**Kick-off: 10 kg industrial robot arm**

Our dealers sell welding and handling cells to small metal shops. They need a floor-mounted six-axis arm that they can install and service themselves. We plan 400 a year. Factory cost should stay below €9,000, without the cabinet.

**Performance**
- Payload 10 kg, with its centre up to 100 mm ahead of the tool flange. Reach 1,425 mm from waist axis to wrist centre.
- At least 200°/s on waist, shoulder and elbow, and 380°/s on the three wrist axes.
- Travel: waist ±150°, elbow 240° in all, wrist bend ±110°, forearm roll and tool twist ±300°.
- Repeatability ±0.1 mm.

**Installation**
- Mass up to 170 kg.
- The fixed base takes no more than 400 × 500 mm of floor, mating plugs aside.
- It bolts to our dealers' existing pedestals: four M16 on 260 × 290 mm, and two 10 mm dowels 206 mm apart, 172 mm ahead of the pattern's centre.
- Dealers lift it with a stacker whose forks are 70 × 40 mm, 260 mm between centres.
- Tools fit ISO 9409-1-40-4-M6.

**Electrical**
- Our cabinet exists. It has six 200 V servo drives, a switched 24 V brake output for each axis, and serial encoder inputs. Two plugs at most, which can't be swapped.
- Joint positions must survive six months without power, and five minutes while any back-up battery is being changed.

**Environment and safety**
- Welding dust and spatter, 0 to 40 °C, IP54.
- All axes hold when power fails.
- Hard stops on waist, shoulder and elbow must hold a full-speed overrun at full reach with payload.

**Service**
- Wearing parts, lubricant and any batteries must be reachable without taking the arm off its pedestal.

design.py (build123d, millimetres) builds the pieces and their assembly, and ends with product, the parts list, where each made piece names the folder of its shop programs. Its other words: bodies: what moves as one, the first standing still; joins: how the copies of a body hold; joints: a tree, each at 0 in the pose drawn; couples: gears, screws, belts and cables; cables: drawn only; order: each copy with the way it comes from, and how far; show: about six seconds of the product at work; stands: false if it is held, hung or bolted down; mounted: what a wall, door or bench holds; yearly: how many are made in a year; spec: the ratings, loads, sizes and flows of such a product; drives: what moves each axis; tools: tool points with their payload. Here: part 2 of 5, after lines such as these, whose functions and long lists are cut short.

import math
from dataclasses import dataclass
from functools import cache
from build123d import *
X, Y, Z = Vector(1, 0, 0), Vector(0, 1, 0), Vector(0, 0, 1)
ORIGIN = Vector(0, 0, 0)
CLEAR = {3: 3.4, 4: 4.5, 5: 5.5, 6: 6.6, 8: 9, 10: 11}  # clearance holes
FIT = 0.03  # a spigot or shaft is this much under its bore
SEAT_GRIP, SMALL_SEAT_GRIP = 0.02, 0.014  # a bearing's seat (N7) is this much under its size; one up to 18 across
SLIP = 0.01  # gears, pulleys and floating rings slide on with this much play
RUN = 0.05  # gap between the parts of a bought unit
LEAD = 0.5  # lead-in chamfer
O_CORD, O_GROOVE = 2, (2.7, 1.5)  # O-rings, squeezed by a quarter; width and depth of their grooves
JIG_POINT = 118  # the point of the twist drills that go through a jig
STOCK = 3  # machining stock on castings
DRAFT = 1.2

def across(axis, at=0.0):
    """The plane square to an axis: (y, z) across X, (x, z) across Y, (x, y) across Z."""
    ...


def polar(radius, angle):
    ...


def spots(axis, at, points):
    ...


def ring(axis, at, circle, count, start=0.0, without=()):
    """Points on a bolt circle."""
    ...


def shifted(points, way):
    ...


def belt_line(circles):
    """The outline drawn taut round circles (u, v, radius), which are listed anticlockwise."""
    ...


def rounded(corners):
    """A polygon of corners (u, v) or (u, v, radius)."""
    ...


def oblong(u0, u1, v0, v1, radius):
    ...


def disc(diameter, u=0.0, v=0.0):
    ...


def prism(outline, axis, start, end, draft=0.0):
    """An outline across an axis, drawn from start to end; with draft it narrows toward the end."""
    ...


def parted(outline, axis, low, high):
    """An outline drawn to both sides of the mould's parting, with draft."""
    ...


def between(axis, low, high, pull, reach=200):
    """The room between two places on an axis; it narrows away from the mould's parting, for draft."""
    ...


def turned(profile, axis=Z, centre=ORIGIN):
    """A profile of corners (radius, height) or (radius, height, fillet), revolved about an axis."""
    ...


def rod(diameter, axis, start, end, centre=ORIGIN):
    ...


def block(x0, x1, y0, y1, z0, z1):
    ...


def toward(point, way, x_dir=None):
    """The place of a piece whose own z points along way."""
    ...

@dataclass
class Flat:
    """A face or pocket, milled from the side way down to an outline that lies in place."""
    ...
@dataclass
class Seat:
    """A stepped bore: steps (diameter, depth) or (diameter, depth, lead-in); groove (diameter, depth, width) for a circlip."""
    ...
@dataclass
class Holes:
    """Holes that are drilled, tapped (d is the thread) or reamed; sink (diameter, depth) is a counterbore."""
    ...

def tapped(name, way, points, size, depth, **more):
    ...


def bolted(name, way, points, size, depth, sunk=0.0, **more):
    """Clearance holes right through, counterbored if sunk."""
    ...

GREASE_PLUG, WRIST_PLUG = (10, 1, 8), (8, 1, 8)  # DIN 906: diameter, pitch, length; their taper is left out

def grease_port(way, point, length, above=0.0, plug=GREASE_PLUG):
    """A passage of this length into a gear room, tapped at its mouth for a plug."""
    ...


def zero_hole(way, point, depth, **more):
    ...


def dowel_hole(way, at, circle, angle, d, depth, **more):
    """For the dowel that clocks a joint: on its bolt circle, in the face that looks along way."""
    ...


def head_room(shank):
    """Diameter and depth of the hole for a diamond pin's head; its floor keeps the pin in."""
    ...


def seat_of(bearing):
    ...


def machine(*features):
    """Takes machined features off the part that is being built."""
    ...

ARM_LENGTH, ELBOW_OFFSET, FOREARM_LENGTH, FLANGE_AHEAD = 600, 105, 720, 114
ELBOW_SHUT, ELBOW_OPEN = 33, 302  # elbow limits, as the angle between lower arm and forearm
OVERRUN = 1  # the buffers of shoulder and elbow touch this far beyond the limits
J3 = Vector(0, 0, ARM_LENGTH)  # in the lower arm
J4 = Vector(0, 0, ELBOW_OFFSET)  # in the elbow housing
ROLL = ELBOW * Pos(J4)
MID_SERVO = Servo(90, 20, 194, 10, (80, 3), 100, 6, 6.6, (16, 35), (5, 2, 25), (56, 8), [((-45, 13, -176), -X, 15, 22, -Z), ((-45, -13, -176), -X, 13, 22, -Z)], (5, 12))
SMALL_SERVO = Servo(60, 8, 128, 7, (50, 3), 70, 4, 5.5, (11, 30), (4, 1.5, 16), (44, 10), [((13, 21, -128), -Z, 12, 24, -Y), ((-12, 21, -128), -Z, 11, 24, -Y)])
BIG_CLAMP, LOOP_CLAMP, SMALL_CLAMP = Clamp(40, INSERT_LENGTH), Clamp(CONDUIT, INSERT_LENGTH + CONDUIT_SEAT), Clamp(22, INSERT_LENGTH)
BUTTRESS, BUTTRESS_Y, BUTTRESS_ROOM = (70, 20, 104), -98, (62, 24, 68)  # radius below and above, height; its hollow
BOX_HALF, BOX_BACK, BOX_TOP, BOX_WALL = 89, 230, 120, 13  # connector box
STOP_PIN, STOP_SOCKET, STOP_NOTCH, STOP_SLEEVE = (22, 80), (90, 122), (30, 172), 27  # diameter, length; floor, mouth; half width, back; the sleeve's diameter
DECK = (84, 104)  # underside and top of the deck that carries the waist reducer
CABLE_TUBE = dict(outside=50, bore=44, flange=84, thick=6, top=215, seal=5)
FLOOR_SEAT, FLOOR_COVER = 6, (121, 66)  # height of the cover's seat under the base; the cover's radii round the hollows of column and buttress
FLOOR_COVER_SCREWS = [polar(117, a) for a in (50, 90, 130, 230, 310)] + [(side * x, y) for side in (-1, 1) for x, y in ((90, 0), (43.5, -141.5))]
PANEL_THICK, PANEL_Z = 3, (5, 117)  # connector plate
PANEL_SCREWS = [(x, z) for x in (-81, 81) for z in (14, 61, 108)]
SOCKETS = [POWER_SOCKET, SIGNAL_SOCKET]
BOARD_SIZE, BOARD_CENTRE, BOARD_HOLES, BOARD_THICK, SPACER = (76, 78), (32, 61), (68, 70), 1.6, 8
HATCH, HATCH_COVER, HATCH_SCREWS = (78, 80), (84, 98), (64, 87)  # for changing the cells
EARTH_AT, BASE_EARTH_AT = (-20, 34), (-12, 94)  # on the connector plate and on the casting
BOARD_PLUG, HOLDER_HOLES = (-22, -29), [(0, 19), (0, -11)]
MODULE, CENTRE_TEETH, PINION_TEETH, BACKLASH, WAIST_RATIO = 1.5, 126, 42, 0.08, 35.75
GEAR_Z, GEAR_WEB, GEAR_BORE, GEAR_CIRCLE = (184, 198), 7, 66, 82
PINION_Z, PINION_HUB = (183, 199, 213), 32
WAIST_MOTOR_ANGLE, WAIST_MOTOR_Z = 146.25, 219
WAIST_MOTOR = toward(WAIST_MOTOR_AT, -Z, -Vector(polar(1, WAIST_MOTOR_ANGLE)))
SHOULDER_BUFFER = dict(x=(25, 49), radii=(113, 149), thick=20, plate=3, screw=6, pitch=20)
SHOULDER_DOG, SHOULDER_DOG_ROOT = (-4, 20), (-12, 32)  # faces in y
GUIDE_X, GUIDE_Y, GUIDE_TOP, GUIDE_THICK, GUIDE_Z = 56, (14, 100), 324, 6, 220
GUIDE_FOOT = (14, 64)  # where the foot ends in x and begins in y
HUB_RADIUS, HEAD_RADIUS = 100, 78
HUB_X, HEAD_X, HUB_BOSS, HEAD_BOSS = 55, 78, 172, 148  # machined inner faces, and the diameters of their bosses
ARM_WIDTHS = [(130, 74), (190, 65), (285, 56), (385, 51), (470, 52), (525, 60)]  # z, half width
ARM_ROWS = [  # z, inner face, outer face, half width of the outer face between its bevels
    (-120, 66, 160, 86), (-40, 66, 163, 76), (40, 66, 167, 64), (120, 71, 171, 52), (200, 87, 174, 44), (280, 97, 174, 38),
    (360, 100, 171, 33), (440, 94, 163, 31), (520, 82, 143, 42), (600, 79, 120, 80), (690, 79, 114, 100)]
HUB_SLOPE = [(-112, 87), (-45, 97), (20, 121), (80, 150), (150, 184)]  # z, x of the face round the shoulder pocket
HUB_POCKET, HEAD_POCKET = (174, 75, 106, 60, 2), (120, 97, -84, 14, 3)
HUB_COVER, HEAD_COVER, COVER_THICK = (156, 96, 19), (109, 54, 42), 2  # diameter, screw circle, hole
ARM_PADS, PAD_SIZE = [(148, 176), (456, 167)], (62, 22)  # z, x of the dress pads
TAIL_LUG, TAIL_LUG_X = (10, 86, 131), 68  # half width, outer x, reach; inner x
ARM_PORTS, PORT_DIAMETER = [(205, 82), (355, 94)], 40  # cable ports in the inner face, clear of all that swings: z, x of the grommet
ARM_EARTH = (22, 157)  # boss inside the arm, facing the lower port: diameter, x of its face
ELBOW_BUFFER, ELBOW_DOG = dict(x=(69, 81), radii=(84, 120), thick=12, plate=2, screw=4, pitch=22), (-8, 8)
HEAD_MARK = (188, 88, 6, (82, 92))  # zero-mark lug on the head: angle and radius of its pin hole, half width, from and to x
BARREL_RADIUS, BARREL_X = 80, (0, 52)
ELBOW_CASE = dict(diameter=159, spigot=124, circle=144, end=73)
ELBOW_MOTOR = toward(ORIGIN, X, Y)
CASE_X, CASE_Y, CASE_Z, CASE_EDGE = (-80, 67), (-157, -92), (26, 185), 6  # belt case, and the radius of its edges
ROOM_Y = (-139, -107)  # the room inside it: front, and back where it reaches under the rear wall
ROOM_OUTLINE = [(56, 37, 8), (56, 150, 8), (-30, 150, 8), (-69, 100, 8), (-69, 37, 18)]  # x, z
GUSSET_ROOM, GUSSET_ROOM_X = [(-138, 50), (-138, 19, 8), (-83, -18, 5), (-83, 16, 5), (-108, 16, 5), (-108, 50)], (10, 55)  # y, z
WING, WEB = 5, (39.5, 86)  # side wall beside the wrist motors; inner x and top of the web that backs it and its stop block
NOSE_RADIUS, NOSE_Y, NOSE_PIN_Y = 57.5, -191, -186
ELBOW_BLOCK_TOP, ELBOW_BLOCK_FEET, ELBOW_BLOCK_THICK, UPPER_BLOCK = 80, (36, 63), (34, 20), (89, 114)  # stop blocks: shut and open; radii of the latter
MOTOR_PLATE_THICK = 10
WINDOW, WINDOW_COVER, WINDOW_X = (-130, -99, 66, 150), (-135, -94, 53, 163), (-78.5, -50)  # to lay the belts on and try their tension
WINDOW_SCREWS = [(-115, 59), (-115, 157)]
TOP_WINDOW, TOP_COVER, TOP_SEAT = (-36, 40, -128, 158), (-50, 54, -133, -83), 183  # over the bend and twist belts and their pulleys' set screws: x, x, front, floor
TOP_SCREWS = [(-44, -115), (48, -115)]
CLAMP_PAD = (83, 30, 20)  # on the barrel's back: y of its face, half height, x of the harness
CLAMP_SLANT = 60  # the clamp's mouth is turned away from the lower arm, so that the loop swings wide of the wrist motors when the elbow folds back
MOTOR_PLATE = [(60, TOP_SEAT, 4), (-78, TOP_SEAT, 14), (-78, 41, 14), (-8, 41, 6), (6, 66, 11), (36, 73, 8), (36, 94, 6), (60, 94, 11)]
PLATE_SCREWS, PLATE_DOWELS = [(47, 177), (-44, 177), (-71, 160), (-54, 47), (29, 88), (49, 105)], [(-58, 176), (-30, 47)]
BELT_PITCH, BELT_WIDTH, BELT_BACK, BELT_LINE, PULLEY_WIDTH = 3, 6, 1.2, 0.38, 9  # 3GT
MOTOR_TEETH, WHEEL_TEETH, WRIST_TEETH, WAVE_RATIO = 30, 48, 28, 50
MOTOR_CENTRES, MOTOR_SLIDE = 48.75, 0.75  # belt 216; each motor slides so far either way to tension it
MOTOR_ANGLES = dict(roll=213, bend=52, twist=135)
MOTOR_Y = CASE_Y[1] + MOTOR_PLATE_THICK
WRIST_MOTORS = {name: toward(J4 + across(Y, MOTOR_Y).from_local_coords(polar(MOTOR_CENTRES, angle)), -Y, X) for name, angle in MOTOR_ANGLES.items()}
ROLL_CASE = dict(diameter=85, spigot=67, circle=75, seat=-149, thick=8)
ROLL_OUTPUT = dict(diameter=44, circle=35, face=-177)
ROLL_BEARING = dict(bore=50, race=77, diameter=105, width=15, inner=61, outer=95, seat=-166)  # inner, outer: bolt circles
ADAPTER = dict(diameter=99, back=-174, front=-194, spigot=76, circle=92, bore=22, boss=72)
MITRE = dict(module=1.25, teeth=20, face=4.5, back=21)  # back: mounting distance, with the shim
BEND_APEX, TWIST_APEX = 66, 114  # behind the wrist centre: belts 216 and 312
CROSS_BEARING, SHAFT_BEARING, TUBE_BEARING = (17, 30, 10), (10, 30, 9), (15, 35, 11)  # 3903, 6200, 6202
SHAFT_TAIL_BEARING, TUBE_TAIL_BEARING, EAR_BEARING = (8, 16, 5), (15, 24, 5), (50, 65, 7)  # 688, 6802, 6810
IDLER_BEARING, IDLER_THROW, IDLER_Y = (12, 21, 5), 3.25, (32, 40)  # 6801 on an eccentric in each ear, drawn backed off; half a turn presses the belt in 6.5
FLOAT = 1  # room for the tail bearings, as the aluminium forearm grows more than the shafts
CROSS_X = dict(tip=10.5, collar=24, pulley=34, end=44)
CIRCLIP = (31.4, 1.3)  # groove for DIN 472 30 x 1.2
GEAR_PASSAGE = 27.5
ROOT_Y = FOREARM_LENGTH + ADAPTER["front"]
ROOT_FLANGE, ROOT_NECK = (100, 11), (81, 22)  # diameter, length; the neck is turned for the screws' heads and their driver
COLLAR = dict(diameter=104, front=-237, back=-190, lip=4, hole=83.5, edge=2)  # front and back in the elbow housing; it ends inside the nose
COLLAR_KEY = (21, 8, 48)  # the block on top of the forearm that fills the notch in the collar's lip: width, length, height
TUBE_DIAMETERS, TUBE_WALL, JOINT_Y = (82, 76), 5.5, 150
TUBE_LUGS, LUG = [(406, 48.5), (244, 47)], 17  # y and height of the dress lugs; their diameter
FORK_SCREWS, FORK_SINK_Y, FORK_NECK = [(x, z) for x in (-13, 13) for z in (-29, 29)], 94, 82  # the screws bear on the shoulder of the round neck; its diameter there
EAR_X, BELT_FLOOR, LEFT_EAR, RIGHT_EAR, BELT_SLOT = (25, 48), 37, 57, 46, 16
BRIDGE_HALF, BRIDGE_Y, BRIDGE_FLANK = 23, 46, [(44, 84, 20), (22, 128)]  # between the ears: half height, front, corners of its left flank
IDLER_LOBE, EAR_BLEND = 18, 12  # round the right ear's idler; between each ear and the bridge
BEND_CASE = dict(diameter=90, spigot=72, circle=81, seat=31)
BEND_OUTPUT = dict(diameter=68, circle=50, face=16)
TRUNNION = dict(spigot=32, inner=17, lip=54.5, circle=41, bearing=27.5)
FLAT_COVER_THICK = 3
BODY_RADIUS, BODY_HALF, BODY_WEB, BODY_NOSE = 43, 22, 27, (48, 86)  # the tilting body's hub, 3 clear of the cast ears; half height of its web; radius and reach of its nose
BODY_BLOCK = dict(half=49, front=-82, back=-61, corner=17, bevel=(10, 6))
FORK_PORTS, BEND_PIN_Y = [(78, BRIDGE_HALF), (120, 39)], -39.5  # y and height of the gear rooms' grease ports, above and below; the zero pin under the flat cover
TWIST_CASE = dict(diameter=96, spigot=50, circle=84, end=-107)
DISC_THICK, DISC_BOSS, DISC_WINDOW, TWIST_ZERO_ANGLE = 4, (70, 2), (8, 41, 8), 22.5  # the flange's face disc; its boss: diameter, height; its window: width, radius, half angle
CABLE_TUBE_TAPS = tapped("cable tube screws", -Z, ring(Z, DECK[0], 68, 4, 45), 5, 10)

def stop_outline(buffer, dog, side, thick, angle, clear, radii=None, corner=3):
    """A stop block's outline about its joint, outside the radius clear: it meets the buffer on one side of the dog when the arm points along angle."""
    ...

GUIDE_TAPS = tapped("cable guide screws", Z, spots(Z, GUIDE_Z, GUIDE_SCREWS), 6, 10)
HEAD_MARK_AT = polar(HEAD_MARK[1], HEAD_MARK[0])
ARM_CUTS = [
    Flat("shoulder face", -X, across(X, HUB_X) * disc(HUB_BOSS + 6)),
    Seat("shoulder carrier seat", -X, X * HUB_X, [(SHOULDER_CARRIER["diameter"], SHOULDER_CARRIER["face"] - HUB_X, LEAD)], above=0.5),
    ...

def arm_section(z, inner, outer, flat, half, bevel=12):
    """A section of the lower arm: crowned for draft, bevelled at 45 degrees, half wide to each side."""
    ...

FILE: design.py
@cache
def arm_pattern():
    """The lower arm's outside as cast; it parts at y = 0."""
    crown = math.tan(math.radians(DRAFT + 0.3))
    with BuildPart() as arm:
        with BuildSketch(Plane.YZ.offset(40)):
            with BuildLine():
                start, end = polar(HUB_RADIUS, 22), Vector(0, ARM_LENGTH) + Vector(polar(HEAD_RADIUS, -14))
                flank = Spline(start, *[(half, z) for z, half in ARM_WIDTHS], end, tangents=[polar(1, 112), polar(1, 76)])
                mirror(flank, Plane.YZ)
                ThreePointArc(start, (0, -HUB_RADIUS), (-start[0], start[1]))
                ThreePointArc(end, (0, ARM_LENGTH + HEAD_RADIUS), (-end.X, end.Y))
            make_face()
        extrude(amount=160, dir=X)
        add(Solid.make_loft([arm_section(*row, half=row[3] + (row[2] - row[1]) * 0.7, bevel=1) for row in ARM_ROWS]), mode=Mode.INTERSECT)
        slope = Edge.make_spline([(x, 0, z) for z, x in HUB_SLOPE])
        beyond = Face(Wire([slope, *Wire.make_polygon([slope @ 1, (230, 0, HUB_SLOPE[-1][0]), (230, 0, HUB_SLOPE[0][0]), slope @ 0], close=False).edges()]))
        for side in (1, -1):
            add(Solid.extrude(beyond, Vector(-crown, side, 0) * 120), mode=Mode.SUBTRACT)
        for x, diameter, depth, z in ((HUB_X, HUB_BOSS, 19, 0), (HEAD_X, HEAD_BOSS, 9, ARM_LENGTH)):  # faces for the reducers
            with BuildPart():
                add(rod(diameter, X, x - 5, x + depth, Z * z))
                add(prism(rounded([(x - 4.5, 0), (x - 2, -110), (x + 20, -110), (x + 20, 110), (x - 2, 110)]), Z, z - 110, z + 110), mode=Mode.INTERSECT)
        for z, x in ARM_PADS:
            add(parted(oblong(x - 16, x + 0.4, z - PAD_SIZE[1] / 2, z + PAD_SIZE[1] / 2, 3), Y, -PAD_SIZE[0] / 2, PAD_SIZE[0] / 2))
        add(parted(oblong(TAIL_LUG_X, TAIL_LUG[1], -TAIL_LUG[2] - STOCK, 6 - HUB_RADIUS, 3), Y, -TAIL_LUG[0], TAIL_LUG[0]))
        (tip, root), (near, far) = SHOULDER_BUFFER["x"], SHOULDER_BUFFER["radii"]
        add(parted(oblong(tip, root + 6, near, far, 2), Y, *SHOULDER_DOG))
        add(parted(oblong(root + 1, ARM_ROOM[0][1], near - 1, far + 1, 3), Y, *SHOULDER_DOG_ROOT))
        add(parted(oblong(ELBOW_BUFFER["x"][0], HEAD_X + 13, *(ARM_LENGTH - r for r in ELBOW_BUFFER["radii"][::-1]), 2), Y, *ELBOW_DOG))
        (y, z), half, faces = HEAD_MARK_AT, HEAD_MARK[2], HEAD_MARK[3]
        add(prism(oblong(*faces, ARM_LENGTH + z - half, ARM_LENGTH + z + half, 2), Y, 8 - HEAD_RADIUS, y - half, DRAFT))
    return arm.part


ARM_ROOM = [(119, 80, 160, 47, 67), (155, 86, 165, 44, 62), (200, 94, 167, 41, 57), (280, 104, 167, 35, 49), (360, 107, 164, 30, 45),
            (440, 101, 155, 28, 44), (506, 91, 140, 31, 48)]  # z, inner, outer, half widths of outer face and whole


def egg(radius, reach, point):
    """A circle drawn out to a point of the given radius at v = reach; each flank is one arc, tangent to both ends."""
    centre = reach - math.copysign(point, reach)
    flank = (centre ** 2 + radius ** 2 - point ** 2) / (2 * (radius - point))
    turn = math.degrees(math.atan2(centre, flank - radius))
    right = [Vector(radius - flank, 0) + Vector(polar(flank, turn * k / 2)) for k in range(3)]
    left = [Vector(-p.X, p.Y) for p in right[::-1]]
    arcs = right, (right[2], (0, reach), left[0]), left, (left[2], (0, -math.copysign(radius, reach)), right[0])
    return Wire([Edge.make_three_point_arc(*arc) for arc in arcs])


def arm_pocket(pocket, centre, top=180):
    diameter, floor, reach, point, flare = pocket
    with BuildPart() as room:
        add(prism(Pos(centre.Y, centre.Z) * Face(egg(diameter / 2, reach, point)), X, floor + 2, top, -flare))
        fillet(room.faces().sort_by(Axis.X)[0].edges(), 4)
    return room.part


@cache
def arm_cores():
    """The hollow with its two cable ports, and the pockets at shoulder and elbow."""
    with BuildPart() as room:
        add(Solid.make_loft([arm_section(*row, bevel=3) for row in ARM_ROOM]))
        for z, _ in ARM_PORTS:
            add(rod(PORT_DIAMETER, X, 56, 120, Z * z))
        add(turned([(0, ARM_EARTH[1]), (ARM_EARTH[0] / 2, ARM_EARTH[1], 2), (ARM_EARTH[0] / 2 + 3, 172), (0, 172)], X, Z * ARM_PORTS[0][0]), mode=Mode.SUBTRACT)
    return [room.part, arm_pocket(HUB_POCKET, ORIGIN), arm_pocket(HEAD_POCKET, J3)]


def make_lower_arm():
    with BuildPart() as arm:
        add(arm_pattern())
        add(arm_cores(), mode=Mode.SUBTRACT)
        machine(*ARM_CUTS)
    return arm.part


# ---------------------------------------------------------------- elbow housing

ELBOW_CASE_RING = ring(X, BARREL_X[1], ELBOW_CASE["circle"], 16, 11.25)
ROLL_CASE_RING = ring(Y, J4 + Y * ROLL_CASE["seat"], ROLL_CASE["circle"], 8, 22.5)
ROLL_BEARING_RING = ring(Y, J4 + Y * ROLL_BEARING["seat"], ROLL_BEARING["outer"], 12, 15)
ELBOW_CASE_PIN = dowel_hole(X, BARREL_X[1], ELBOW_CASE["circle"], 270, 6, 9)
ROLL_WALL = ROOM_Y[0] - ROLL_CASE["seat"] + 0.5
ROLL_CASE_PIN = dowel_hole(-Y, J4 + Y * ROLL_CASE["seat"], ROLL_CASE["circle"], 90, 4, ROLL_WALL, through=True)
ELBOW_ZEROS = [zero_hole(X, Vector(ELBOW_BLOCK_TOP, *HEAD_MARK_AT), 8), zero_hole(Z, J4 + Vector(0, NOSE_PIN_Y, NOSE_RADIUS), NOSE_RADIUS + 1 - ROLL_BEARING["diameter"] / 2, through=True, above=1)]
TOP_TAPS = tapped("top cover screws", Z, spots(Z, TOP_SEAT, TOP_SCREWS), 3, 7)
ELBOW_CLAMP = LOOP_CLAMP.place(Vector(CLAMP_PAD[2], CLAMP_PAD[0], 0), Y, Z.rotate(Axis.Y, CLAMP_SLANT))
MOTOR_PLATE_TAPS = tapped("motor plate screws", Y, spots(Y, CASE_Y[1], PLATE_SCREWS), 4, 9)
WINDOW_TAPS = tapped("belt cover screws", -X, spots(X, WINDOW_X[0], WINDOW_SCREWS), 3, 7)
ELBOW_CLAMP_TAPS = tapped("harness clamp screws", Y, LOOP_CLAMP.feet(ELBOW_CLAMP), 5, 13)
PLATE_PINS = Holes("motor plate dowels", Y, spots(Y, CASE_Y[1], PLATE_DOWELS), "ream", 4, 7)  # for a round and a diamond pin
ELBOW_DRAIN = grease_port(-X, Z * -51, 22)
ELBOW_CUTS = [
    Flat("elbow reducer face", X, across(X, BARREL_X[1]) * disc(2 * BARREL_RADIUS + 2), height=30),
    Seat("elbow reducer seat", X, X * BARREL_X[1], [(ELBOW_CASE["spigot"], 31, LEAD)], above=0.5),
    tapped("elbow case screws", X, ELBOW_CASE_RING, 6, 13),
    Seat("elbow motor seat", -X, X * -STOCK, [(124, STOCK), (MID_SERVO.pilot[0], 26, LEAD)], above=1),
    tapped("elbow motor screws", -X, MID_SERVO.bolts(ELBOW_MOTOR), 6, 13),
    Flat("nose", -Y, across(Y, NOSE_Y) * disc(2 * NOSE_RADIUS + 4, 0, ELBOW_OFFSET)),
    Seat("roll reducer seat", -Y, J4 + Y * NOSE_Y, [(ROLL_BEARING["diameter"], ROLL_BEARING["seat"] - NOSE_Y, LEAD), (ROLL_CASE["diameter"] + 1, ROLL_CASE["seat"] - NOSE_Y),
                                                    (ROLL_CASE["spigot"], ROOM_Y[0] + 1 - NOSE_Y, LEAD)], above=0.5),
    tapped("roll bearing screws", -Y, ROLL_BEARING_RING, 4, 11),
    tapped("roll case screws", -Y, ROLL_CASE_RING, 4, ROLL_WALL, through=True),
    Flat("motor plate face", Y, across(Y, CASE_Y[1]) * rounded([(60.5, 196, 10.5), (-92, 196, 10.5), (-92, 29, 10.5), (-19, 29, 10.5), (-19, 92), (60.5, 92, 10.5)])),
    Flat("motor plate face beside the barrel", -X, across(X, 39) * oblong(CASE_Y[1], CASE_Y[1] + 21, 29, 112, 10.2), height=120),
    Flat("belt cover seat", -X, across(X, WINDOW_X[0]) * oblong(WINDOW_COVER[0] - 1, WINDOW_COVER[1] + 14, WINDOW_COVER[2] - 1, WINDOW_COVER[3] + 1, 8.5)),
    Flat("belt window", -X, across(X, WINDOW_X[1]) * oblong(*WINDOW, 8.5), height=32),
    Flat("top cover seat", Y, across(Y, TOP_COVER[2] - 1) * oblong(TOP_COVER[0] - 12, TOP_COVER[1] + 12, TOP_SEAT, TOP_SEAT + 22, 10.5), height=48),
    Flat("top window", Y, across(Y, TOP_WINDOW[2]) * oblong(*TOP_WINDOW[:2], TOP_WINDOW[3], TOP_SEAT + 12, 10.5), height=42),
    Flat("clamp pad", Y, across(Y, CLAMP_PAD[0]) * oblong(-16, BARREL_X[1] + 14, -CLAMP_PAD[1] - 5, CLAMP_PAD[1] + 5, 10.5)),
    MOTOR_PLATE_TAPS, WINDOW_TAPS, TOP_TAPS, ELBOW_CLAMP_TAPS, ELBOW_DRAIN, ELBOW_CASE_PIN, ROLL_CASE_PIN, *ELBOW_ZEROS, PLATE_PINS]


def motor_circle(name, radius):
    u, v = polar(MOTOR_CENTRES, MOTOR_ANGLES[name])
    return u, v + ELBOW_OFFSET, radius


def elbow_blocks():
    """The outlines of the stop blocks, shut and open."""
    angles = 180 + ELBOW_SHUT - OVERRUN, ELBOW_OPEN - 180 + OVERRUN
    return [stop_outline(ELBOW_BUFFER, ELBOW_DOG, side, thick, angle, BARREL_RADIUS - 6, radii, 4) for side, thick, angle, radii in zip((1, -1), ELBOW_BLOCK_THICK, angles, (None, UPPER_BLOCK))]


@cache
def elbow_pattern():
    """The elbow housing's outside as cast; it parts at x = 0."""
    (front, back), (low, top) = (CASE_Y[0], CASE_Y[1] + STOCK + 0.5), CASE_Z
    with BuildPart() as housing:
        crown = [(back, top + 1), (front + 22, top + 1, 14), (front, top - 19, 14)]
        with BuildPart() as right:
            add(prism(rounded([(front, low, 12), (back, low), *crown]), X, 0, CASE_X[0] - 1, DRAFT))
            add(prism(rounded([(CASE_X[0], low - 2, 24), (20, low - 2), (20, top + 4), (CASE_X[0], top + 4, 18)]), Y, front - 5, back + 5), mode=Mode.INTERSECT)
            fillet(right.edges().filter_by(lambda e: e.center().X < CASE_X[0] + 0.1 and e.center().Y < front + 5), CASE_EDGE)
        with BuildPart() as left:  # with the gusset under the belt case
            add(prism(rounded([(front, 20, 36), (-56, -48), (0, 0), (-50, low + 2), (back, low + 2), *crown]), X, 0, CASE_X[1], DRAFT))
            fillet(left.faces().sort_by(Axis.X)[-1].edges().filter_by(lambda e: e.center().Y < back - 5), CASE_EDGE)
        add(turned([(0, front + 6), (NOSE_RADIUS + 3, front + 6), (NOSE_RADIUS + 3, front + 1.5), (NOSE_RADIUS + 0.5, front - 2, 4), (NOSE_RADIUS, NOSE_Y - STOCK), (0, NOSE_Y - STOCK)], Y, J4))
        add(between(Y, NOSE_Y - STOCK + 0.1, 100, X), mode=Mode.INTERSECT)
        add(parted(disc(2 * BARREL_RADIUS), X, -STOCK, BARREL_X[1] + STOCK))
        add(parted(oblong(BARREL_RADIUS - 10, CLAMP_PAD[0] + 2.5, -CLAMP_PAD[1], CLAMP_PAD[1], 2), X, 1 - STOCK, BARREL_X[1] + 2))
        add(prism(rounded([(back - 6, low - 2), (-40, low - 2), (-20, 70), (-40, WEB[1], 6), (back - 6, WEB[1])]), X, WEB[0], CASE_X[1] - 1, DRAFT))
        add(prism(rounded([(back - 8, 10), (0, 10), (22, 70), (-38, 100, 30), (back + 1, top - 12, 8), (back - 8, top - 10)]), X, CASE_X[1] - WING, CASE_X[1], DRAFT))
        for outline, start in zip(elbow_blocks(), ELBOW_BLOCK_FEET):
            with BuildPart() as stop:
                add(prism(outline, X, start, ELBOW_BLOCK_TOP, DRAFT))
                fillet(stop.faces().sort_by(Axis.X)[-1].edges(), 1.5)
        spigot, pilot = ELBOW_CASE["spigot"] / 2 - STOCK, MID_SERVO.pilot[0] / 2 - STOCK
        add(turned([(0, 84), (BARREL_RADIUS - 1, 84), (BARREL_RADIUS - 2, BARREL_X[1] + STOCK), (spigot + 0.5, BARREL_X[1] + STOCK), (spigot - 1, 21), (pilot, 21), (pilot - 1, 0), (pilot, -10), (0, -10)], X), mode=Mode.SUBTRACT)
    return housing.part


@cache
def elbow_cores():
    """The belt room, the hollow of the gusset and the bore of the nose."""
    with BuildPart() as room:
        add(prism(belt_line([motor_circle("bend", 22), (-44, 147, 20), motor_circle("roll", 21), (0, ELBOW_OFFSET, 28)]), Y, ROOM_Y[0], CASE_Y[1] + 6))
        add(prism(rounded(ROOM_OUTLINE), Y, *ROOM_Y))
        add(prism(rounded(GUSSET_ROOM), X, *GUSSET_ROOM_X))
        steps = [(ROLL_CASE["spigot"], ROOM_Y[0] + 1, ROLL_CASE["seat"] - STOCK), (ROLL_CASE["diameter"] + 1, ROLL_CASE["seat"] - STOCK, ROLL_BEARING["seat"] - STOCK),
                 (ROLL_BEARING["diameter"], ROLL_BEARING["seat"] - STOCK, NOSE_Y - 30)]
        add([rod(d - 2 * STOCK, Y, start, end, J4) for d, start, end in steps])
    return [room.part]


def make_elbow_housing():
    with BuildPart() as housing:
        add(elbow_pattern())
        add(elbow_cores(), mode=Mode.SUBTRACT)
        machine(*ELBOW_CUTS)
    return housing.part


# ---------------------------------------------------------------- forearm

ROOT_BOLTS = bolted("root screws", -Y, ring(Y, ROOT_Y - ROOT_FLANGE[1], ADAPTER["circle"], 12, 90, without=[0]), 4, ROOT_FLANGE[1])
COLLAR_Y, COLLAR_SCREW_Y = FOREARM_LENGTH + COLLAR["front"], ROOT_Y - ROOT_FLANGE[1] / 2
COLLAR_TAP = tapped("collar screw", Z, [Vector(0, COLLAR_SCREW_Y, ROOT_FLANGE[0] / 2)], 3, 7.5, above=0.5)
FORK_TAPS = tapped("fork screws", -Y, spots(Y, JOINT_Y, FORK_SCREWS), 6, 16)
FORK_DOWEL, ROOT_PIN_ANGLE = [(0, 29)], 255
NECK_BORE, SPIGOT_LENGTH, ROOT_RECESS = 29, 3.9, 4  # the spigot ends 0.1 short of the tube's bearing
JOINT_EDGE = [(TUBE_DIAMETERS[1] / 2 - LEAD, JOINT_Y), (TUBE_DIAMETERS[1] / 2 + 1, JOINT_Y + LEAD + 1)]  # chamfer at the seam to the fork
FORK_PIN = Holes("fork dowel", -Y, spots(Y, JOINT_Y, FORK_DOWEL), "ream", 5, 8, spare=0)
FOREARM_HOLES = [ROOT_BOLTS, FORK_TAPS, COLLAR_TAP, FORK_PIN, dowel_hole(Y, ROOT_Y, ADAPTER["circle"], ROOT_PIN_ANGLE, *head_room(4), spare=0, tip=JIG_POINT),
                 *[tapped("dress lug", Z, [Vector(0, y, top)], 6, 8, above=1) for y, top in TUBE_LUGS]]


@cache
def forearm_pattern():
    """The forearm's outside as cast; it parts at z = 0."""
    flange, (root, neck) = ROOT_FLANGE[0] / 2 + 2, TUBE_DIAMETERS
    shoulder, (width, length, height) = ROOT_Y - ROOT_FLANGE[1] - 2, COLLAR_KEY
    with BuildPart() as forearm:
        add(turned([(0, JOINT_Y - SPIGOT_LENGTH - STOCK), (neck / 2, JOINT_Y - SPIGOT_LENGTH - STOCK), (root / 2, ROOT_Y - ROOT_NECK[1] + 1), (root / 2 + 1.5, ROOT_Y - ROOT_NECK[1] + 4),
                    (root / 2 + 1.5, shoulder - 1, 2), (flange, shoulder), (flange, ROOT_Y + STOCK), (0, ROOT_Y + STOCK)], Y))
        add(between(Y, JOINT_Y - SPIGOT_LENGTH - STOCK + 0.1, ROOT_Y + STOCK - 0.1, Z), mode=Mode.INTERSECT)
        for y, top in TUBE_LUGS:
            add(turned([(0, 30), (LUG / 2 + 2, 30), (LUG / 2, top, 2), (0, top)], Z, Y * y))
            fillet(forearm.edges(Select.NEW), 4)
        with BuildPart() as key:
            add(prism(Pos(0, COLLAR_Y + length / 2 - 0.2) * Face.make_rect(width, length), Z, root / 2 - 4, height, DRAFT))
            fillet(key.edges().filter_by(Axis.Y).group_by(Axis.Z)[-1], 2.5)
    return forearm.part


@cache
def forearm_cores():
    """The bore, with a thick end for the fork's screws."""
    (root, neck), small = (d / 2 - TUBE_WALL for d in TUBE_DIAMETERS), NECK_BORE / 2 - 2
    with BuildPart() as bore:
        add(turned([(0, JOINT_Y - 40), (small, JOINT_Y - 40), (small, JOINT_Y + 20), (neck, JOINT_Y + 30, 6), (root, COLLAR_Y), (ADAPTER["spigot"] / 2 - 3, ROOT_Y - ROOT_NECK[1]),
                    (ADAPTER["spigot"] / 2 - 3, ROOT_Y + 40), (0, ROOT_Y + 40)], Y))
        for y, top in TUBE_LUGS:
            add(rod(LUG, Z, top - 18, top, Y * y), mode=Mode.SUBTRACT)
    return [bore.part]


def make_forearm():
    spigot, tip, flange, shoulder = (seat_of(TUBE_BEARING) - FIT) / 2, JOINT_Y - SPIGOT_LENGTH, ROOT_FLANGE[0] / 2, ROOT_Y - ROOT_FLANGE[1]
    with BuildPart() as forearm:
        add(forearm_pattern())
        add(forearm_cores(), mode=Mode.SUBTRACT)
        add(turned([(0, tip - 5), (50, tip - 5), (50, JOINT_EDGE[1][1]), *JOINT_EDGE[::-1], (spigot, JOINT_Y), (spigot, tip + LEAD), (spigot - LEAD, tip), (NECK_BORE / 2, tip), (NECK_BORE / 2, JOINT_Y + 24), (0, JOINT_Y + 24)], Y), mode=Mode.SUBTRACT)
        add(turned([(ROOT_NECK[0] / 2, ROOT_Y - ROOT_NECK[1]), (70, ROOT_Y - ROOT_NECK[1]), (70, ROOT_Y + 5), (0, ROOT_Y + 5), (0, ROOT_Y - ROOT_RECESS), (ADAPTER["spigot"] / 2, ROOT_Y - ROOT_RECESS),
                    (ADAPTER["spigot"] / 2, ROOT_Y - LEAD), (ADAPTER["spigot"] / 2 + LEAD, ROOT_Y), (flange, ROOT_Y), (flange, shoulder), (ROOT_NECK[0] / 2, shoulder)], Y), mode=Mode.SUBTRACT)
        machine(*FOREARM_HOLES)
    return forearm.part


_rim, _bore, _hole, _back = COLLAR["diameter"] / 2, ROOT_FLANGE[0] / 2 + RUN, COLLAR["hole"] / 2, FOREARM_LENGTH + COLLAR["back"]
COLLAR_PROFILE = [(_hole, COLLAR_Y), (_rim - COLLAR["edge"], COLLAR_Y), (_rim, COLLAR_Y + COLLAR["edge"]), (_rim, _back),
                  (_bore + LEAD, _back), (_bore, _back - LEAD), (_bore, COLLAR_Y + COLLAR["lip"]), (_hole, COLLAR_Y + COLLAR["lip"])]
COLLAR_NOTCH = Flat("notch", -Y, across(Y, COLLAR_Y + COLLAR["lip"] + 0.5) * oblong(-COLLAR_KEY[0] / 2 - 1, COLLAR_KEY[0] / 2 + 1, _hole - 6, COLLAR_KEY[2] + 1, 3.2))
COLLAR_BOLT = Holes("screw", Z, [Vector(0, COLLAR_SCREW_Y, _rim)], "drill", CLEAR[3], 3, True, (6.5, 0.3), above=0.5)


def make_root_collar():
    """Covers the forearm's root screws and closes the nose; its notch lets it pass the lugs on its way along the tube."""
    with BuildPart() as collar:
        add(turned(COLLAR_PROFILE, Y))
        machine(COLLAR_NOTCH, COLLAR_BOLT)
    return collar.part


# ---------------------------------------------------------------- wrist fork and tilting body

def ear(head, apex):
    """An ear's outline: its head, and the boss round its belt along the bridge's side."""
    with BuildSketch() as outline:
        add(head)
        add(belt_line([(0, 0, BRIDGE_HALF), (apex, 0, BRIDGE_HALF)]))
        fillet(outline.vertices().filter_by(lambda v: abs(abs(v.Y) - BRIDGE_HALF) < 0.001 and 0 < v.X < apex - 1), EAR_BLEND)
    return outline.face()


def cross_seat(way, apex):
    """The seat of a cross shaft's bearing, sunk from the floor of the belt pocket."""
    end = BELT_FLOOR - CROSS_X["collar"]
    return Seat("cross shaft seat", way, Y * apex + way * BELT_FLOOR, [(seat_of(CROSS_BEARING), end, LEAD), (GEAR_PASSAGE, BELT_FLOOR)], above=0.5, groove=(CIRCLIP[0], end - CROSS_BEARING[2], CIRCLIP[1]))


def pulley_radius(teeth):
    return teeth * BELT_PITCH / math.pi / 2 - BELT_LINE


IDLER_Z = pulley_radius(WRIST_TEETH) + BELT_BACK + IDLER_BEARING[1] / 2 - IDLER_THROW
IDLER_POCKETS = [Flat("idler pocket", way, across(X, way * BELT_FLOOR) * disc(IDLER_BEARING[1] + 2 * IDLER_THROW + 1, y, IDLER_Z), height=12) for way, y in zip((X, -X), IDLER_Y)]
IDLER_TAPS = [tapped("idler screw", way, [way * BELT_FLOOR + Vector(0, y, IDLER_Z)], 3, 7) for way, y in zip((X, -X), IDLER_Y)]
LEFT_OUTLINE, RIGHT_OUTLINE = ear(disc(2 * LEFT_EAR), BEND_APEX), ear(belt_line([(0, 0, RIGHT_EAR), (IDLER_Y[1], IDLER_Z, IDLER_LOBE)]), TWIST_APEX)
RIM_MIDDLE = (BELT_SLOT + BRIDGE_HALF) / 2
LEFT_COVER_POINTS = [polar(52, 60 + 90 * k) for k in range(4)]
LID_POINTS = [(BEND_APEX + u, v) for u, v in (polar(RIM_MIDDLE, a) for a in (-75, 75))]
RIGHT_COVER_POINTS = [polar(40, a) for a in (70, 145, 215, 290)] + [(u, side * v) for side in (-1, 1) for u, v in ((75, RIM_MIDDLE), (TWIST_APEX + polar(RIM_MIDDLE, 45)[0], polar(RIM_MIDDLE, 45)[1]))]
BEND_CASE_RING = ring(X, BEND_CASE["seat"], BEND_CASE["circle"], 6)  # the heads lie clear of the idler's whole turn
BEND_CASE_PIN = dowel_hole(X, BEND_CASE["seat"], BEND_CASE["circle"], 90, 4, BEND_CASE["seat"] - EAR_X[0] + 0.5, through=True)
FORK_ZERO = zero_hole(-X, Vector(-EAR_X[1], BEND_PIN_Y, 0), EAR_X[1] - EAR_X[0], through=True)
FORK_GREASE = [grease_port(way, Y * y + way * top, top - GEAR_PASSAGE / 2 + 1, 3, WRIST_PLUG) for y, top in FORK_PORTS for way in (Z, -Z)]
FORK_BOLTS = bolted("fork screws", Y, spots(Y, JOINT_Y, FORK_SCREWS), 6, JOINT_Y - FORK_SINK_Y)
SHAFT_SEAT_Y, TUBE_SEAT_Y = BEND_APEX + MITRE["back"], TWIST_APEX + MITRE["back"]
FORK_CUTS = [
    Flat("joint face", Y, across(Y, JOINT_Y) * disc(84)),
    Seat("shaft seats", Y, Y * JOINT_Y, [(seat_of(TUBE_BEARING), JOINT_Y - TUBE_SEAT_Y, LEAD), (31, JOINT_Y - SHAFT_SEAT_Y - 13), (seat_of(SHAFT_BEARING), JOINT_Y - SHAFT_SEAT_Y), (GEAR_PASSAGE, JOINT_Y - BEND_APEX - 6)],
         above=0.5, groove=(CIRCLIP[0], JOINT_Y - SHAFT_SEAT_Y - SHAFT_BEARING[2], CIRCLIP[1]), fits=(seat_of(SHAFT_BEARING),)),
    FORK_BOLTS, Holes("fork dowel", Y, FORK_PIN.points, "ream", *head_room(FORK_PIN.d), spare=0.6),
    *[Flat("screw shoulder", way, across(Z, way * (BRIDGE_HALF + 0.5)) * oblong(-44, 44, FORK_SINK_Y - 14, FORK_SINK_Y, 6.2), height=20) for way in (Z, -Z)],
    Flat("left cover face", X, across(X, EAR_X[1]) * belt_line([(0, 0, LEFT_EAR + 2), (BEND_APEX, 0, BRIDGE_HALF + 2)])),
    Flat("left belt pocket", X, across(X, BELT_FLOOR) * belt_line([(0, 0, BELT_SLOT), (BEND_APEX, 0, BELT_SLOT)]), height=12),
    Seat("bend reducer seat", X, X * EAR_X[1], [(BEND_CASE["diameter"] + 2, EAR_X[1] - BEND_CASE["seat"]), (BEND_CASE["spigot"], 24, LEAD)], above=0.5),
    cross_seat(X, BEND_APEX),
    tapped("bend case screws", X, BEND_CASE_RING, 4, 6.5, through=True),
    tapped("left cover screws", X, spots(X, EAR_X[1], LEFT_COVER_POINTS + LID_POINTS), 3, 8),
    Flat("right cover face", -X, across(X, -EAR_X[1]) * belt_line([(0, 0, RIGHT_EAR + 4), (TWIST_APEX, 0, BRIDGE_HALF + 4)])),
    Flat("right belt pocket", -X, across(X, -BELT_FLOOR) * belt_line([(0, 0, BELT_SLOT), (TWIST_APEX, 0, BELT_SLOT)]), height=12),
    Seat("ear bearing seat", -X, X * -EAR_X[1], [(EAR_BEARING[1] + 4, EAR_X[1] - BELT_FLOOR + 1), (seat_of(EAR_BEARING), 24, LEAD)], above=0.5),
    cross_seat(-X, TWIST_APEX),
    *IDLER_POCKETS, IDLER_TAPS[1], BEND_CASE_PIN, FORK_ZERO, *FORK_GREASE,
    tapped("right cover screws", -X, spots(X, -EAR_X[1], RIGHT_COVER_POINTS), 3, 8)]


@cache
def fork_pattern():
    """The wrist fork as cast; it parts at z = 0."""
    with BuildPart() as fork:
        with BuildPart() as bridge:
            (flank, *_), (_, end) = BRIDGE_FLANK
            add(parted(rounded([(-EAR_X[0] - 5, BRIDGE_Y), (flank, BRIDGE_Y), *BRIDGE_FLANK, (-EAR_X[0] - 5, end)]), Z, -BRIDGE_HALF, BRIDGE_HALF))
            fillet(bridge.edges().filter_by(Axis.X).filter_by(lambda e: e.center().Y < BRIDGE_Y + 1 and abs(e.center().Z) > 1), 14)
        for outline, low, high in ((LEFT_OUTLINE, EAR_X[0], EAR_X[1] + STOCK), (RIGHT_OUTLINE, -EAR_X[1] - STOCK, -EAR_X[0])):
            with BuildPart():
                add(prism(outline, X, low - 1, high + 1))
                add(between(X, low, high, Z), mode=Mode.INTERSECT)
        with BuildPart():
            add(turned([(0, FORK_SINK_Y - 4), (FORK_NECK / 2, FORK_SINK_Y - 2, 4), (TUBE_DIAMETERS[1] / 2, JOINT_Y + STOCK - 1), (0, JOINT_Y + STOCK + 1)], Y))
    return fork.part


def make_wrist_fork():
    with BuildPart() as fork:
        add(fork_pattern())
        machine(*FORK_CUTS)
    return fork.part


BEND_OUTPUT_POINTS = [polar(BEND_OUTPUT["circle"] / 2, a) for a in (22, 67, 113, -22, -67, -113)]
TRUNNION_POINTS = [polar(TRUNNION["circle"] / 2, a) for a in (45, 135, 225, 315)]
TWIST_CASE_RING = ring(Y, -BODY_NOSE[1], TWIST_CASE["circle"], 8)
BODY_BOLTS = bolted("bend output screws", -X, spots(X, -BODY_HALF, BEND_OUTPUT_POINTS), 4, BODY_HALF + BEND_OUTPUT["face"], sunk=10)
BEND_OUTPUT_PIN = dowel_hole(X, BEND_OUTPUT["face"], BEND_OUTPUT["circle"], 0, 4, 6)
TWIST_CASE_PIN = dowel_hole(-Y, -BODY_NOSE[1], TWIST_CASE["circle"], TWIST_ZERO_ANGLE, 4, 7)
BODY_ZERO = zero_hole(-X, Vector(-BODY_HALF, BEND_PIN_Y, 0), 4)
BODY_GREASE = [grease_port(way, way * (BODY_RADIUS - 0.5), BODY_RADIUS - TRUNNION["spigot"] / 2 + 0.5, 1, WRIST_PLUG) for way in (Z, -Z)]

BODY_CUTS = [
    Flat("nose", -Y, across(Y, -BODY_NOSE[1]) * disc(2 * BODY_NOSE[0] + 16)),
    Seat("twist reducer seat", -Y, Y * -BODY_NOSE[1], [(TWIST_CASE["spigot"], 18, LEAD), (GEAR_PASSAGE + 1, BODY_NOSE[1] - 6)], above=0.5),
    tapped("twist case screws", -Y, TWIST_CASE_RING, 4, 9.5),
    Flat("left side", X, across(X, BODY_HALF) * disc(2 * BODY_RADIUS + 4)),
    Seat("bend output seat", X, X * BODY_HALF, [(BEND_CASE["spigot"] + 2, 2), (BEND_OUTPUT["diameter"], BODY_HALF - BEND_OUTPUT["face"], LEAD)], above=0.5),
    Flat("right side", -X, across(X, -BODY_HALF) * disc(2 * BODY_RADIUS + 4)),
    Seat("trunnion seat", -X, X * -BODY_HALF, [(TRUNNION["spigot"], BODY_HALF + BEND_OUTPUT["face"] + 1, LEAD)], above=0.5),
    BODY_BOLTS, BEND_OUTPUT_PIN, TWIST_CASE_PIN, BODY_ZERO, *BODY_GREASE,
    tapped("trunnion screws", -X, spots(X, -BODY_HALF, TRUNNION_POINTS), 3, 9.5)]


@cache
def body_pattern():
    """The tilting body as cast; it parts at z = 0."""
    (radius, reach), half, front, back, (drop, run) = BODY_NOSE, *(BODY_BLOCK[k] for k in ("half", "front", "back", "bevel"))
    with BuildPart() as body:
        with BuildPart() as head:
            add(parted(rounded([(-half - 0.5, front), (half + 0.5, front), (half + 0.5, back), (-half - 0.5, back)]), Z, -half, half))
            add([prism(rounded([(back - 2 * run, side * (half + drop)), (back + run, side * (half + drop)), (back + run, side * (half - 2 * drop))]), X, -60, 60) for side in (1, -1)], mode=Mode.SUBTRACT)
            fillet(head.edges().filter_by(Axis.Y).filter_by(lambda e: abs(e.center().Z) > half - 0.1), BODY_BLOCK["corner"])
        with BuildPart() as web:
            add(parted(rounded([(side * (BODY_HALF - 0.5), y) for side in (1, -1) for y in (back - 10, 0)[::side]]), Z, -BODY_WEB, BODY_WEB))
            fillet(web.edges().filter_by(Axis.Y).filter_by(lambda e: abs(e.center().Z) > 1), 5)
        fillet(body.edges(Select.NEW), 2.5)
        with BuildPart():
            add(rod(2 * BODY_RADIUS, X, -40, 40))
            add(between(X, -BODY_HALF - STOCK, BODY_HALF + STOCK, Z), mode=Mode.INTERSECT)
        add(rod(2 * radius, Y, front + 5, -reach - STOCK))
        add(between(Y, 0.2 - reach - STOCK, 100, Z), mode=Mode.INTERSECT)
    return body.part


def make_tilting_body():
    with BuildPart() as body:
        add(body_pattern())
        machine(*BODY_CUTS)
    return body.part


# ---------------------------------------------------------------- made pieces of the base and waist

def gear_outline(teeth):
    """Involute teeth of 20 degrees, one of them on +x."""
    pitch = MODULE * teeth / 2
    base, radii = pitch * math.cos(math.radians(20)), (pitch - 1.25 * MODULE, pitch, pitch + MODULE)
    involute = lambda r: math.tan(math.acos(min(base / r, 1))) - math.acos(min(base / r, 1))
    half = [math.degrees((math.pi * MODULE / 2 - BACKLASH) / 2 / pitch + involute(pitch) - involute(r)) for r in radii]
    edges = []
    for k in range(teeth):
        rising, falling = ([polar(r, 360 * k / teeth + side * h) for r, h in zip(radii, half)] for side in (-1, 1))
        edges += [Edge.make_three_point_arc(*rising), Edge.make_line(rising[2], falling[2]), Edge.make_three_point_arc(*falling[::-1]),
                  Edge.make_line(falling[0], polar(radii[0], 360 * (k + 1) / teeth - half[0]))]
    return Face(Wire(edges))


def ring_groove(diameter, start, end):
    """A groove round a shaft along z."""
    return turned([(diameter / 2, start), (diameter, start), (diameter, end), (diameter / 2, end)])


def keyway(servo, start, end):
    return block(0, servo.shaft[0] / 2 + servo.key[1] + 0.3, -servo.key[0] / 2, servo.key[0] / 2, start, end)


CENTRE_GEAR = Pos(0, 0, GEAR_Z[0]) * Rot(0, 0, WAIST_MOTOR_ANGLE + 180 / CENTRE_TEETH)
GEAR_FACE, GEAR_RIM = GEAR_Z[1] - GEAR_Z[0], 168
GEAR_BOLTS = bolted("gear screws", Z, ring(Z, GEAR_WEB, GEAR_CIRCLE, 6), 5, GEAR_WEB)
GEAR_TIP = MODULE * (CENTRE_TEETH + 2) / 2
GEAR_PROFILE = [(GEAR_BORE / 2 + LEAD, 0), (GEAR_TIP, 0), (GEAR_TIP, GEAR_FACE), (GEAR_RIM / 2, GEAR_FACE), (GEAR_RIM / 2, GEAR_WEB, 0.8), (GEAR_BORE / 2, GEAR_WEB), (GEAR_BORE / 2, LEAD)]


def make_centre_gear():
    """On the input sleeve of the waist reducer; its teeth and the pinion's are hardened."""
    with BuildPart() as gear:
        extrude(gear_outline(CENTRE_TEETH), GEAR_FACE, dir=Z)
        add(turned([(0, -1), (GEAR_PROFILE[0][0], -1), GEAR_PROFILE[0], *GEAR_PROFILE[:2:-1], (0, GEAR_FACE)]), mode=Mode.SUBTRACT)
        machine(GEAR_BOLTS)
    return gear.part


PINION_LENGTH, PINION_FACE = PINION_Z[2] - PINION_Z[0], PINION_Z[1] - PINION_Z[0]
PINION = WAIST_MOTOR * Pos(0, 0, WAIST_MOTOR_Z - PINION_Z[2])
PINION_KEY_TOP = MID_SERVO.shaft[0] / 2 + MID_SERVO.key[1]
PINION_SET = tapped("set screw", X, [Vector(PINION_HUB / 2, 0, 7)], 5, 6, through=True, above=0.5)


def make_waist_pinion():
    """Hub first, keyed to the motor's shaft."""
    with BuildPart() as pinion:
        add(rod(PINION_HUB, Z, 0, PINION_LENGTH))
        extrude(across(Z, PINION_LENGTH - PINION_FACE) * gear_outline(PINION_TEETH), PINION_FACE, dir=Z)
        machine(Seat("bore", -Z, ORIGIN, [(MID_SERVO.shaft[0], PINION_LENGTH, LEAD)]), PINION_SET)
        add(keyway(MID_SERVO, 0, PINION_LENGTH), mode=Mode.SUBTRACT)
    return pinion.part


TUBE_LENGTH = CABLE_TUBE["top"] - DECK[0]
CABLE_TUBE_BOLTS = bolted("flange screws", -Z, shifted(CABLE_TUBE_TAPS.points, Z * -(DECK[0] + CABLE_TUBE["thick"])), 5, CABLE_TUBE["thick"])
_out, _in, _low = (CABLE_TUBE["outside"] - FIT) / 2, CABLE_TUBE["bore"] / 2, -CABLE_TUBE["thick"]
CABLE_TUBE_GROOVE = (CABLE_TUBE["outside"] - 2 * O_GROOVE[1], CABLE_TUBE["seal"] - O_GROOVE[0] / 2, CABLE_TUBE["seal"] + O_GROOVE[0] / 2)
CABLE_TUBE_PROFILE = [(_in + 1, _low), (CABLE_TUBE["flange"] / 2, _low), (CABLE_TUBE["flange"] / 2, 0), (_out, 0), (_out, TUBE_LENGTH - 2), (_out - 1, TUBE_LENGTH),
                      (_in + 1, TUBE_LENGTH), (_in, TUBE_LENGTH - 1), (_in, _low + 1)]


def make_cable_tube():
    """Keeps the harness from the turning gears, and carries the lip seal's track."""
    with BuildPart() as tube:
        add(turned(CABLE_TUBE_PROFILE))
        add(ring_groove(*CABLE_TUBE_GROOVE), mode=Mode.SUBTRACT)
        machine(CABLE_TUBE_BOLTS)
    return tube.part


STOP_PIN_STEPS = [(STOP_PIN[0] + 4 * SLIP, 0, STOP_PIN[1])]


def make_stop_pin():
    """Soft steel, so that it bends and doesn't break; it is driven into the base."""
    with BuildPart() as pin:
        add(turned(shaft_profile(STOP_PIN_STEPS, edge=1)))
    return pin.part


def make_floor_cover():
    """Closes the base from below; it lies between the feet, clear of the pedestal."""
    with BuildPart() as cover:
        with BuildSketch():
            add(belt_line([(0, 0, FLOOR_COVER[0]), (0, BUTTRESS_Y, FLOOR_COVER[1])]))
            with Locations(*FLOOR_COVER_SCREWS):
                Circle(CLEAR[3] / 2, mode=Mode.SUBTRACT)
        extrude(amount=COVER_THICK)
    return cover.part


PANEL_OUTLINE = (-BOX_HALF + 2, BOX_HALF - 2, *PANEL_Z, 4)
SOCKET_SCREWS = [(s["at"][0] + a * s["pitch"] / 2, s["at"][1] + b * s["pitch"] / 2) for s in SOCKETS for a in (-1, 1) for b in (-1, 1)]
BOARD_POINTS = [(a * BOARD_HOLES[0] / 2, b * BOARD_HOLES[1] / 2) for a in (-1, 1) for b in (-1, 1)]
HATCH_POINTS = [(a * HATCH_SCREWS[0] / 2, b * HATCH_SCREWS[1] / 2) for a in (-1, 1) for b in (-1, 1)]
HATCH_OUTLINE = Pos(*BOARD_CENTRE) * oblong(-HATCH[0] / 2, HATCH[0] / 2, -HATCH[1] / 2, HATCH[1] / 2, 2)
BATTERY_COVER_OUTLINE = oblong(-HATCH_COVER[0] / 2, HATCH_COVER[0] / 2, -HATCH_COVER[1] / 2, HATCH_COVER[1] / 2, 4)
PANEL = across(Y, BOX_BACK + PANEL_THICK).location
BATTERY_COVER = PANEL * Pos(*BOARD_CENTRE, -PANEL_THICK)
BOARD = BATTERY_COVER * Pos(0, 0, PANEL_THICK + SPACER)
PANEL_THREADS = [tapped("sockets and battery cover", Z, spots(Z, PANEL_THICK, SOCKET_SCREWS) + shifted(spots(Z, PANEL_THICK, HATCH_POINTS), Vector(BOARD_CENTRE)), 3, PANEL_THICK, through=True),
                 tapped("earth screw", Z, spots(Z, PANEL_THICK, [EARTH_AT]), 5, PANEL_THICK, through=True)]
SPACER_THREADS = tapped("spacers", Z, spots(Z, PANEL_THICK, BOARD_POINTS), 3, PANEL_THICK, through=True)


def make_connector_plate():
    """Carries both sockets and the earth screw, round which it stays bare."""
    with BuildPart() as plate:
        with BuildSketch():
            add(oblong(*PANEL_OUTLINE))
            add(HATCH_OUTLINE, mode=Mode.SUBTRACT)
            with Locations(*PANEL_SCREWS):
                Circle(CLEAR[5] / 2, mode=Mode.SUBTRACT)
            for socket in SOCKETS:
                with Locations(socket["at"]):
                    Circle(socket["bore"] / 2, mode=Mode.SUBTRACT)
        extrude(amount=PANEL_THICK)
        machine(*PANEL_THREADS)
    return plate.part


def make_battery_cover():
    """Comes off with the battery board on it, and the sockets stay plugged."""
    with BuildPart() as cover:
        with BuildSketch():
            add(BATTERY_COVER_OUTLINE)
            with Locations(*HATCH_POINTS):
                Circle(CLEAR[3] / 2, mode=Mode.SUBTRACT)
        extrude(amount=PANEL_THICK)
        machine(SPACER_THREADS)
    return cover.part


def make_battery_board():
    """Three AA cells keep the encoders' counts while the cabinet is off."""
    with BuildPart() as board:
        with BuildSketch():
            Rectangle(*BOARD_SIZE)
            with Locations(*BOARD_POINTS):
                Circle(1.6, mode=Mode.SUBTRACT)
            with Locations(*HOLDER_HOLES):
                Circle(2, mode=Mode.SUBTRACT)
        extrude(amount=BOARD_THICK)
    return board.part


GUIDE_KNEE = GUIDE_Z + 2 * GUIDE_THICK
GUIDE_UPRIGHT = [(GUIDE_FOOT[1], GUIDE_KNEE), (GUIDE_Y[1], GUIDE_KNEE), (GUIDE_Y[1], GUIDE_TOP, 58), (GUIDE_Y[0] - 10, GUIDE_TOP - 4, 4), (GUIDE_Y[0], GUIDE_TOP - 40, 40),
                 (GUIDE_Y[0], GUIDE_KNEE + 6, 3), (GUIDE_FOOT[1], GUIDE_KNEE + 6)]
GUIDE_BOLTS = bolted("foot screws", Z, shifted(GUIDE_TAPS.points, Z * GUIDE_THICK), 6, GUIDE_THICK)


def make_cable_guide():
    """The curved plate behind the shoulder, bent from steel plate."""
    inner = GUIDE_X - GUIDE_THICK
    with BuildPart() as guide:
        extrude(across(X, inner) * rounded(GUIDE_UPRIGHT), GUIDE_THICK, dir=X)
        foot = rounded([(GUIDE_FOOT[0], GUIDE_Z), (GUIDE_X, GUIDE_Z, 2 * GUIDE_THICK), (GUIDE_X, GUIDE_KNEE + 1), (inner, GUIDE_KNEE + 1),
                        (inner, GUIDE_Z + GUIDE_THICK, GUIDE_THICK), (GUIDE_FOOT[0], GUIDE_Z + GUIDE_THICK)])
        extrude(across(Y, GUIDE_FOOT[1]) * foot, GUIDE_Y[1] - GUIDE_FOOT[1], dir=Y)
        machine(GUIDE_BOLTS)
    return guide.part


def hub_cover(diameter, circle, hole):
    with BuildPart() as cover:
        with BuildSketch():
            Circle(diameter / 2)
            Circle(hole / 2, mode=Mode.SUBTRACT)
            with PolarLocations(circle / 2, 3, 90):
                Circle(CLEAR[4] / 2, mode=Mode.SUBTRACT)
        extrude(amount=COVER_THICK)
    return cover.part


def make_shoulder_cover():
    return hub_cover(*HUB_COVER)


def make_elbow_cover():
    return hub_cover(*HEAD_COVER)


# ---------------------------------------------------------------- made pieces of the forearm and wrist

MOTOR_PLATE_BOLTS = bolted("plate screws", Y, spots(Y, MOTOR_Y, PLATE_SCREWS), 4, MOTOR_PLATE_THICK, sunk=4.5)
WRIST_MOTOR_TAPS = tapped("motor screws", Y, [p for place in WRIST_MOTORS.values() for p in SMALL_SERVO.bolts(place)], 4, MOTOR_PLATE_THICK, through=True)
MOTOR_PLATE_CUTS = [
    *[Flat(f"{name} motor slide", Y, across(Y, place.position - Y * 4) * belt_line([(*polar(side * MOTOR_SLIDE, MOTOR_ANGLES[name]), SMALL_SERVO.pilot[0] / 2 + FIT) for side in (-1, 1)]))
      for name, place in WRIST_MOTORS.items()],
    *[Seat(f"{name} pulley hole", Y, place.position - Y * 4, [(34, MOTOR_PLATE_THICK - 3.5)], above=0.5) for name, place in WRIST_MOTORS.items()],
    MOTOR_PLATE_BOLTS, WRIST_MOTOR_TAPS,
    Holes("round pin", -Y, PLATE_PINS.points[:1], "ream", PLATE_PINS.d, PLATE_PINS.depth, spare=0.6), Holes("diamond pin", -Y, PLATE_PINS.points[1:], "ream", *head_room(PLATE_PINS.d), spare=0.6),
    Seat("tail bearing seat", -Y, J4 + Y * CASE_Y[1], [(SHAFT_TAIL_BEARING[1] - SMALL_SEAT_GRIP, SHAFT_TAIL_BEARING[2], 0.3), (13, SHAFT_TAIL_BEARING[2] + FLOAT)], above=0.5)]


def make_motor_plate():
    """Closes the belt case and carries the three wrist motors."""
    with BuildPart() as plate:
        extrude(across(Y, CASE_Y[1]) * rounded(MOTOR_PLATE), MOTOR_PLATE_THICK, dir=Y)
        machine(*MOTOR_PLATE_CUTS)
    return plate.part


def make_belt_cover():
    """Over the window in the belt case."""
    with BuildPart() as cover:
        with BuildSketch():
            add(oblong(*WINDOW_COVER, 8))
            with Locations(*WINDOW_SCREWS):
                Circle(CLEAR[3] / 2, mode=Mode.SUBTRACT)
        extrude(amount=FLAT_COVER_THICK)
    return cover.part


def make_top_cover():
    """Over the window in the belt case's top and the motor plate's edge."""
    with BuildPart() as cover:
        with BuildSketch():
            add(oblong(*TOP_COVER, 4))
            with Locations(*TOP_SCREWS):
                Circle(CLEAR[3] / 2, mode=Mode.SUBTRACT)
        extrude(amount=FLAT_COVER_THICK)
    return cover.part


ADAPTER_PLACE = ROLL * toward(Y * ADAPTER["back"], -Y)
_seat, _ring, _front = (ADAPTER["back"] - y for y in (ROLL_OUTPUT["face"], ROLL_BEARING["seat"] - ROLL_BEARING["width"], ADAPTER["front"]))
_top, _spigot, _recess, _pilot = _front + ROOT_RECESS - 0.5, (ADAPTER["spigot"] - FIT) / 2, ROLL_OUTPUT["diameter"] / 2, (ROLL_BEARING["bore"] - FIT) / 2
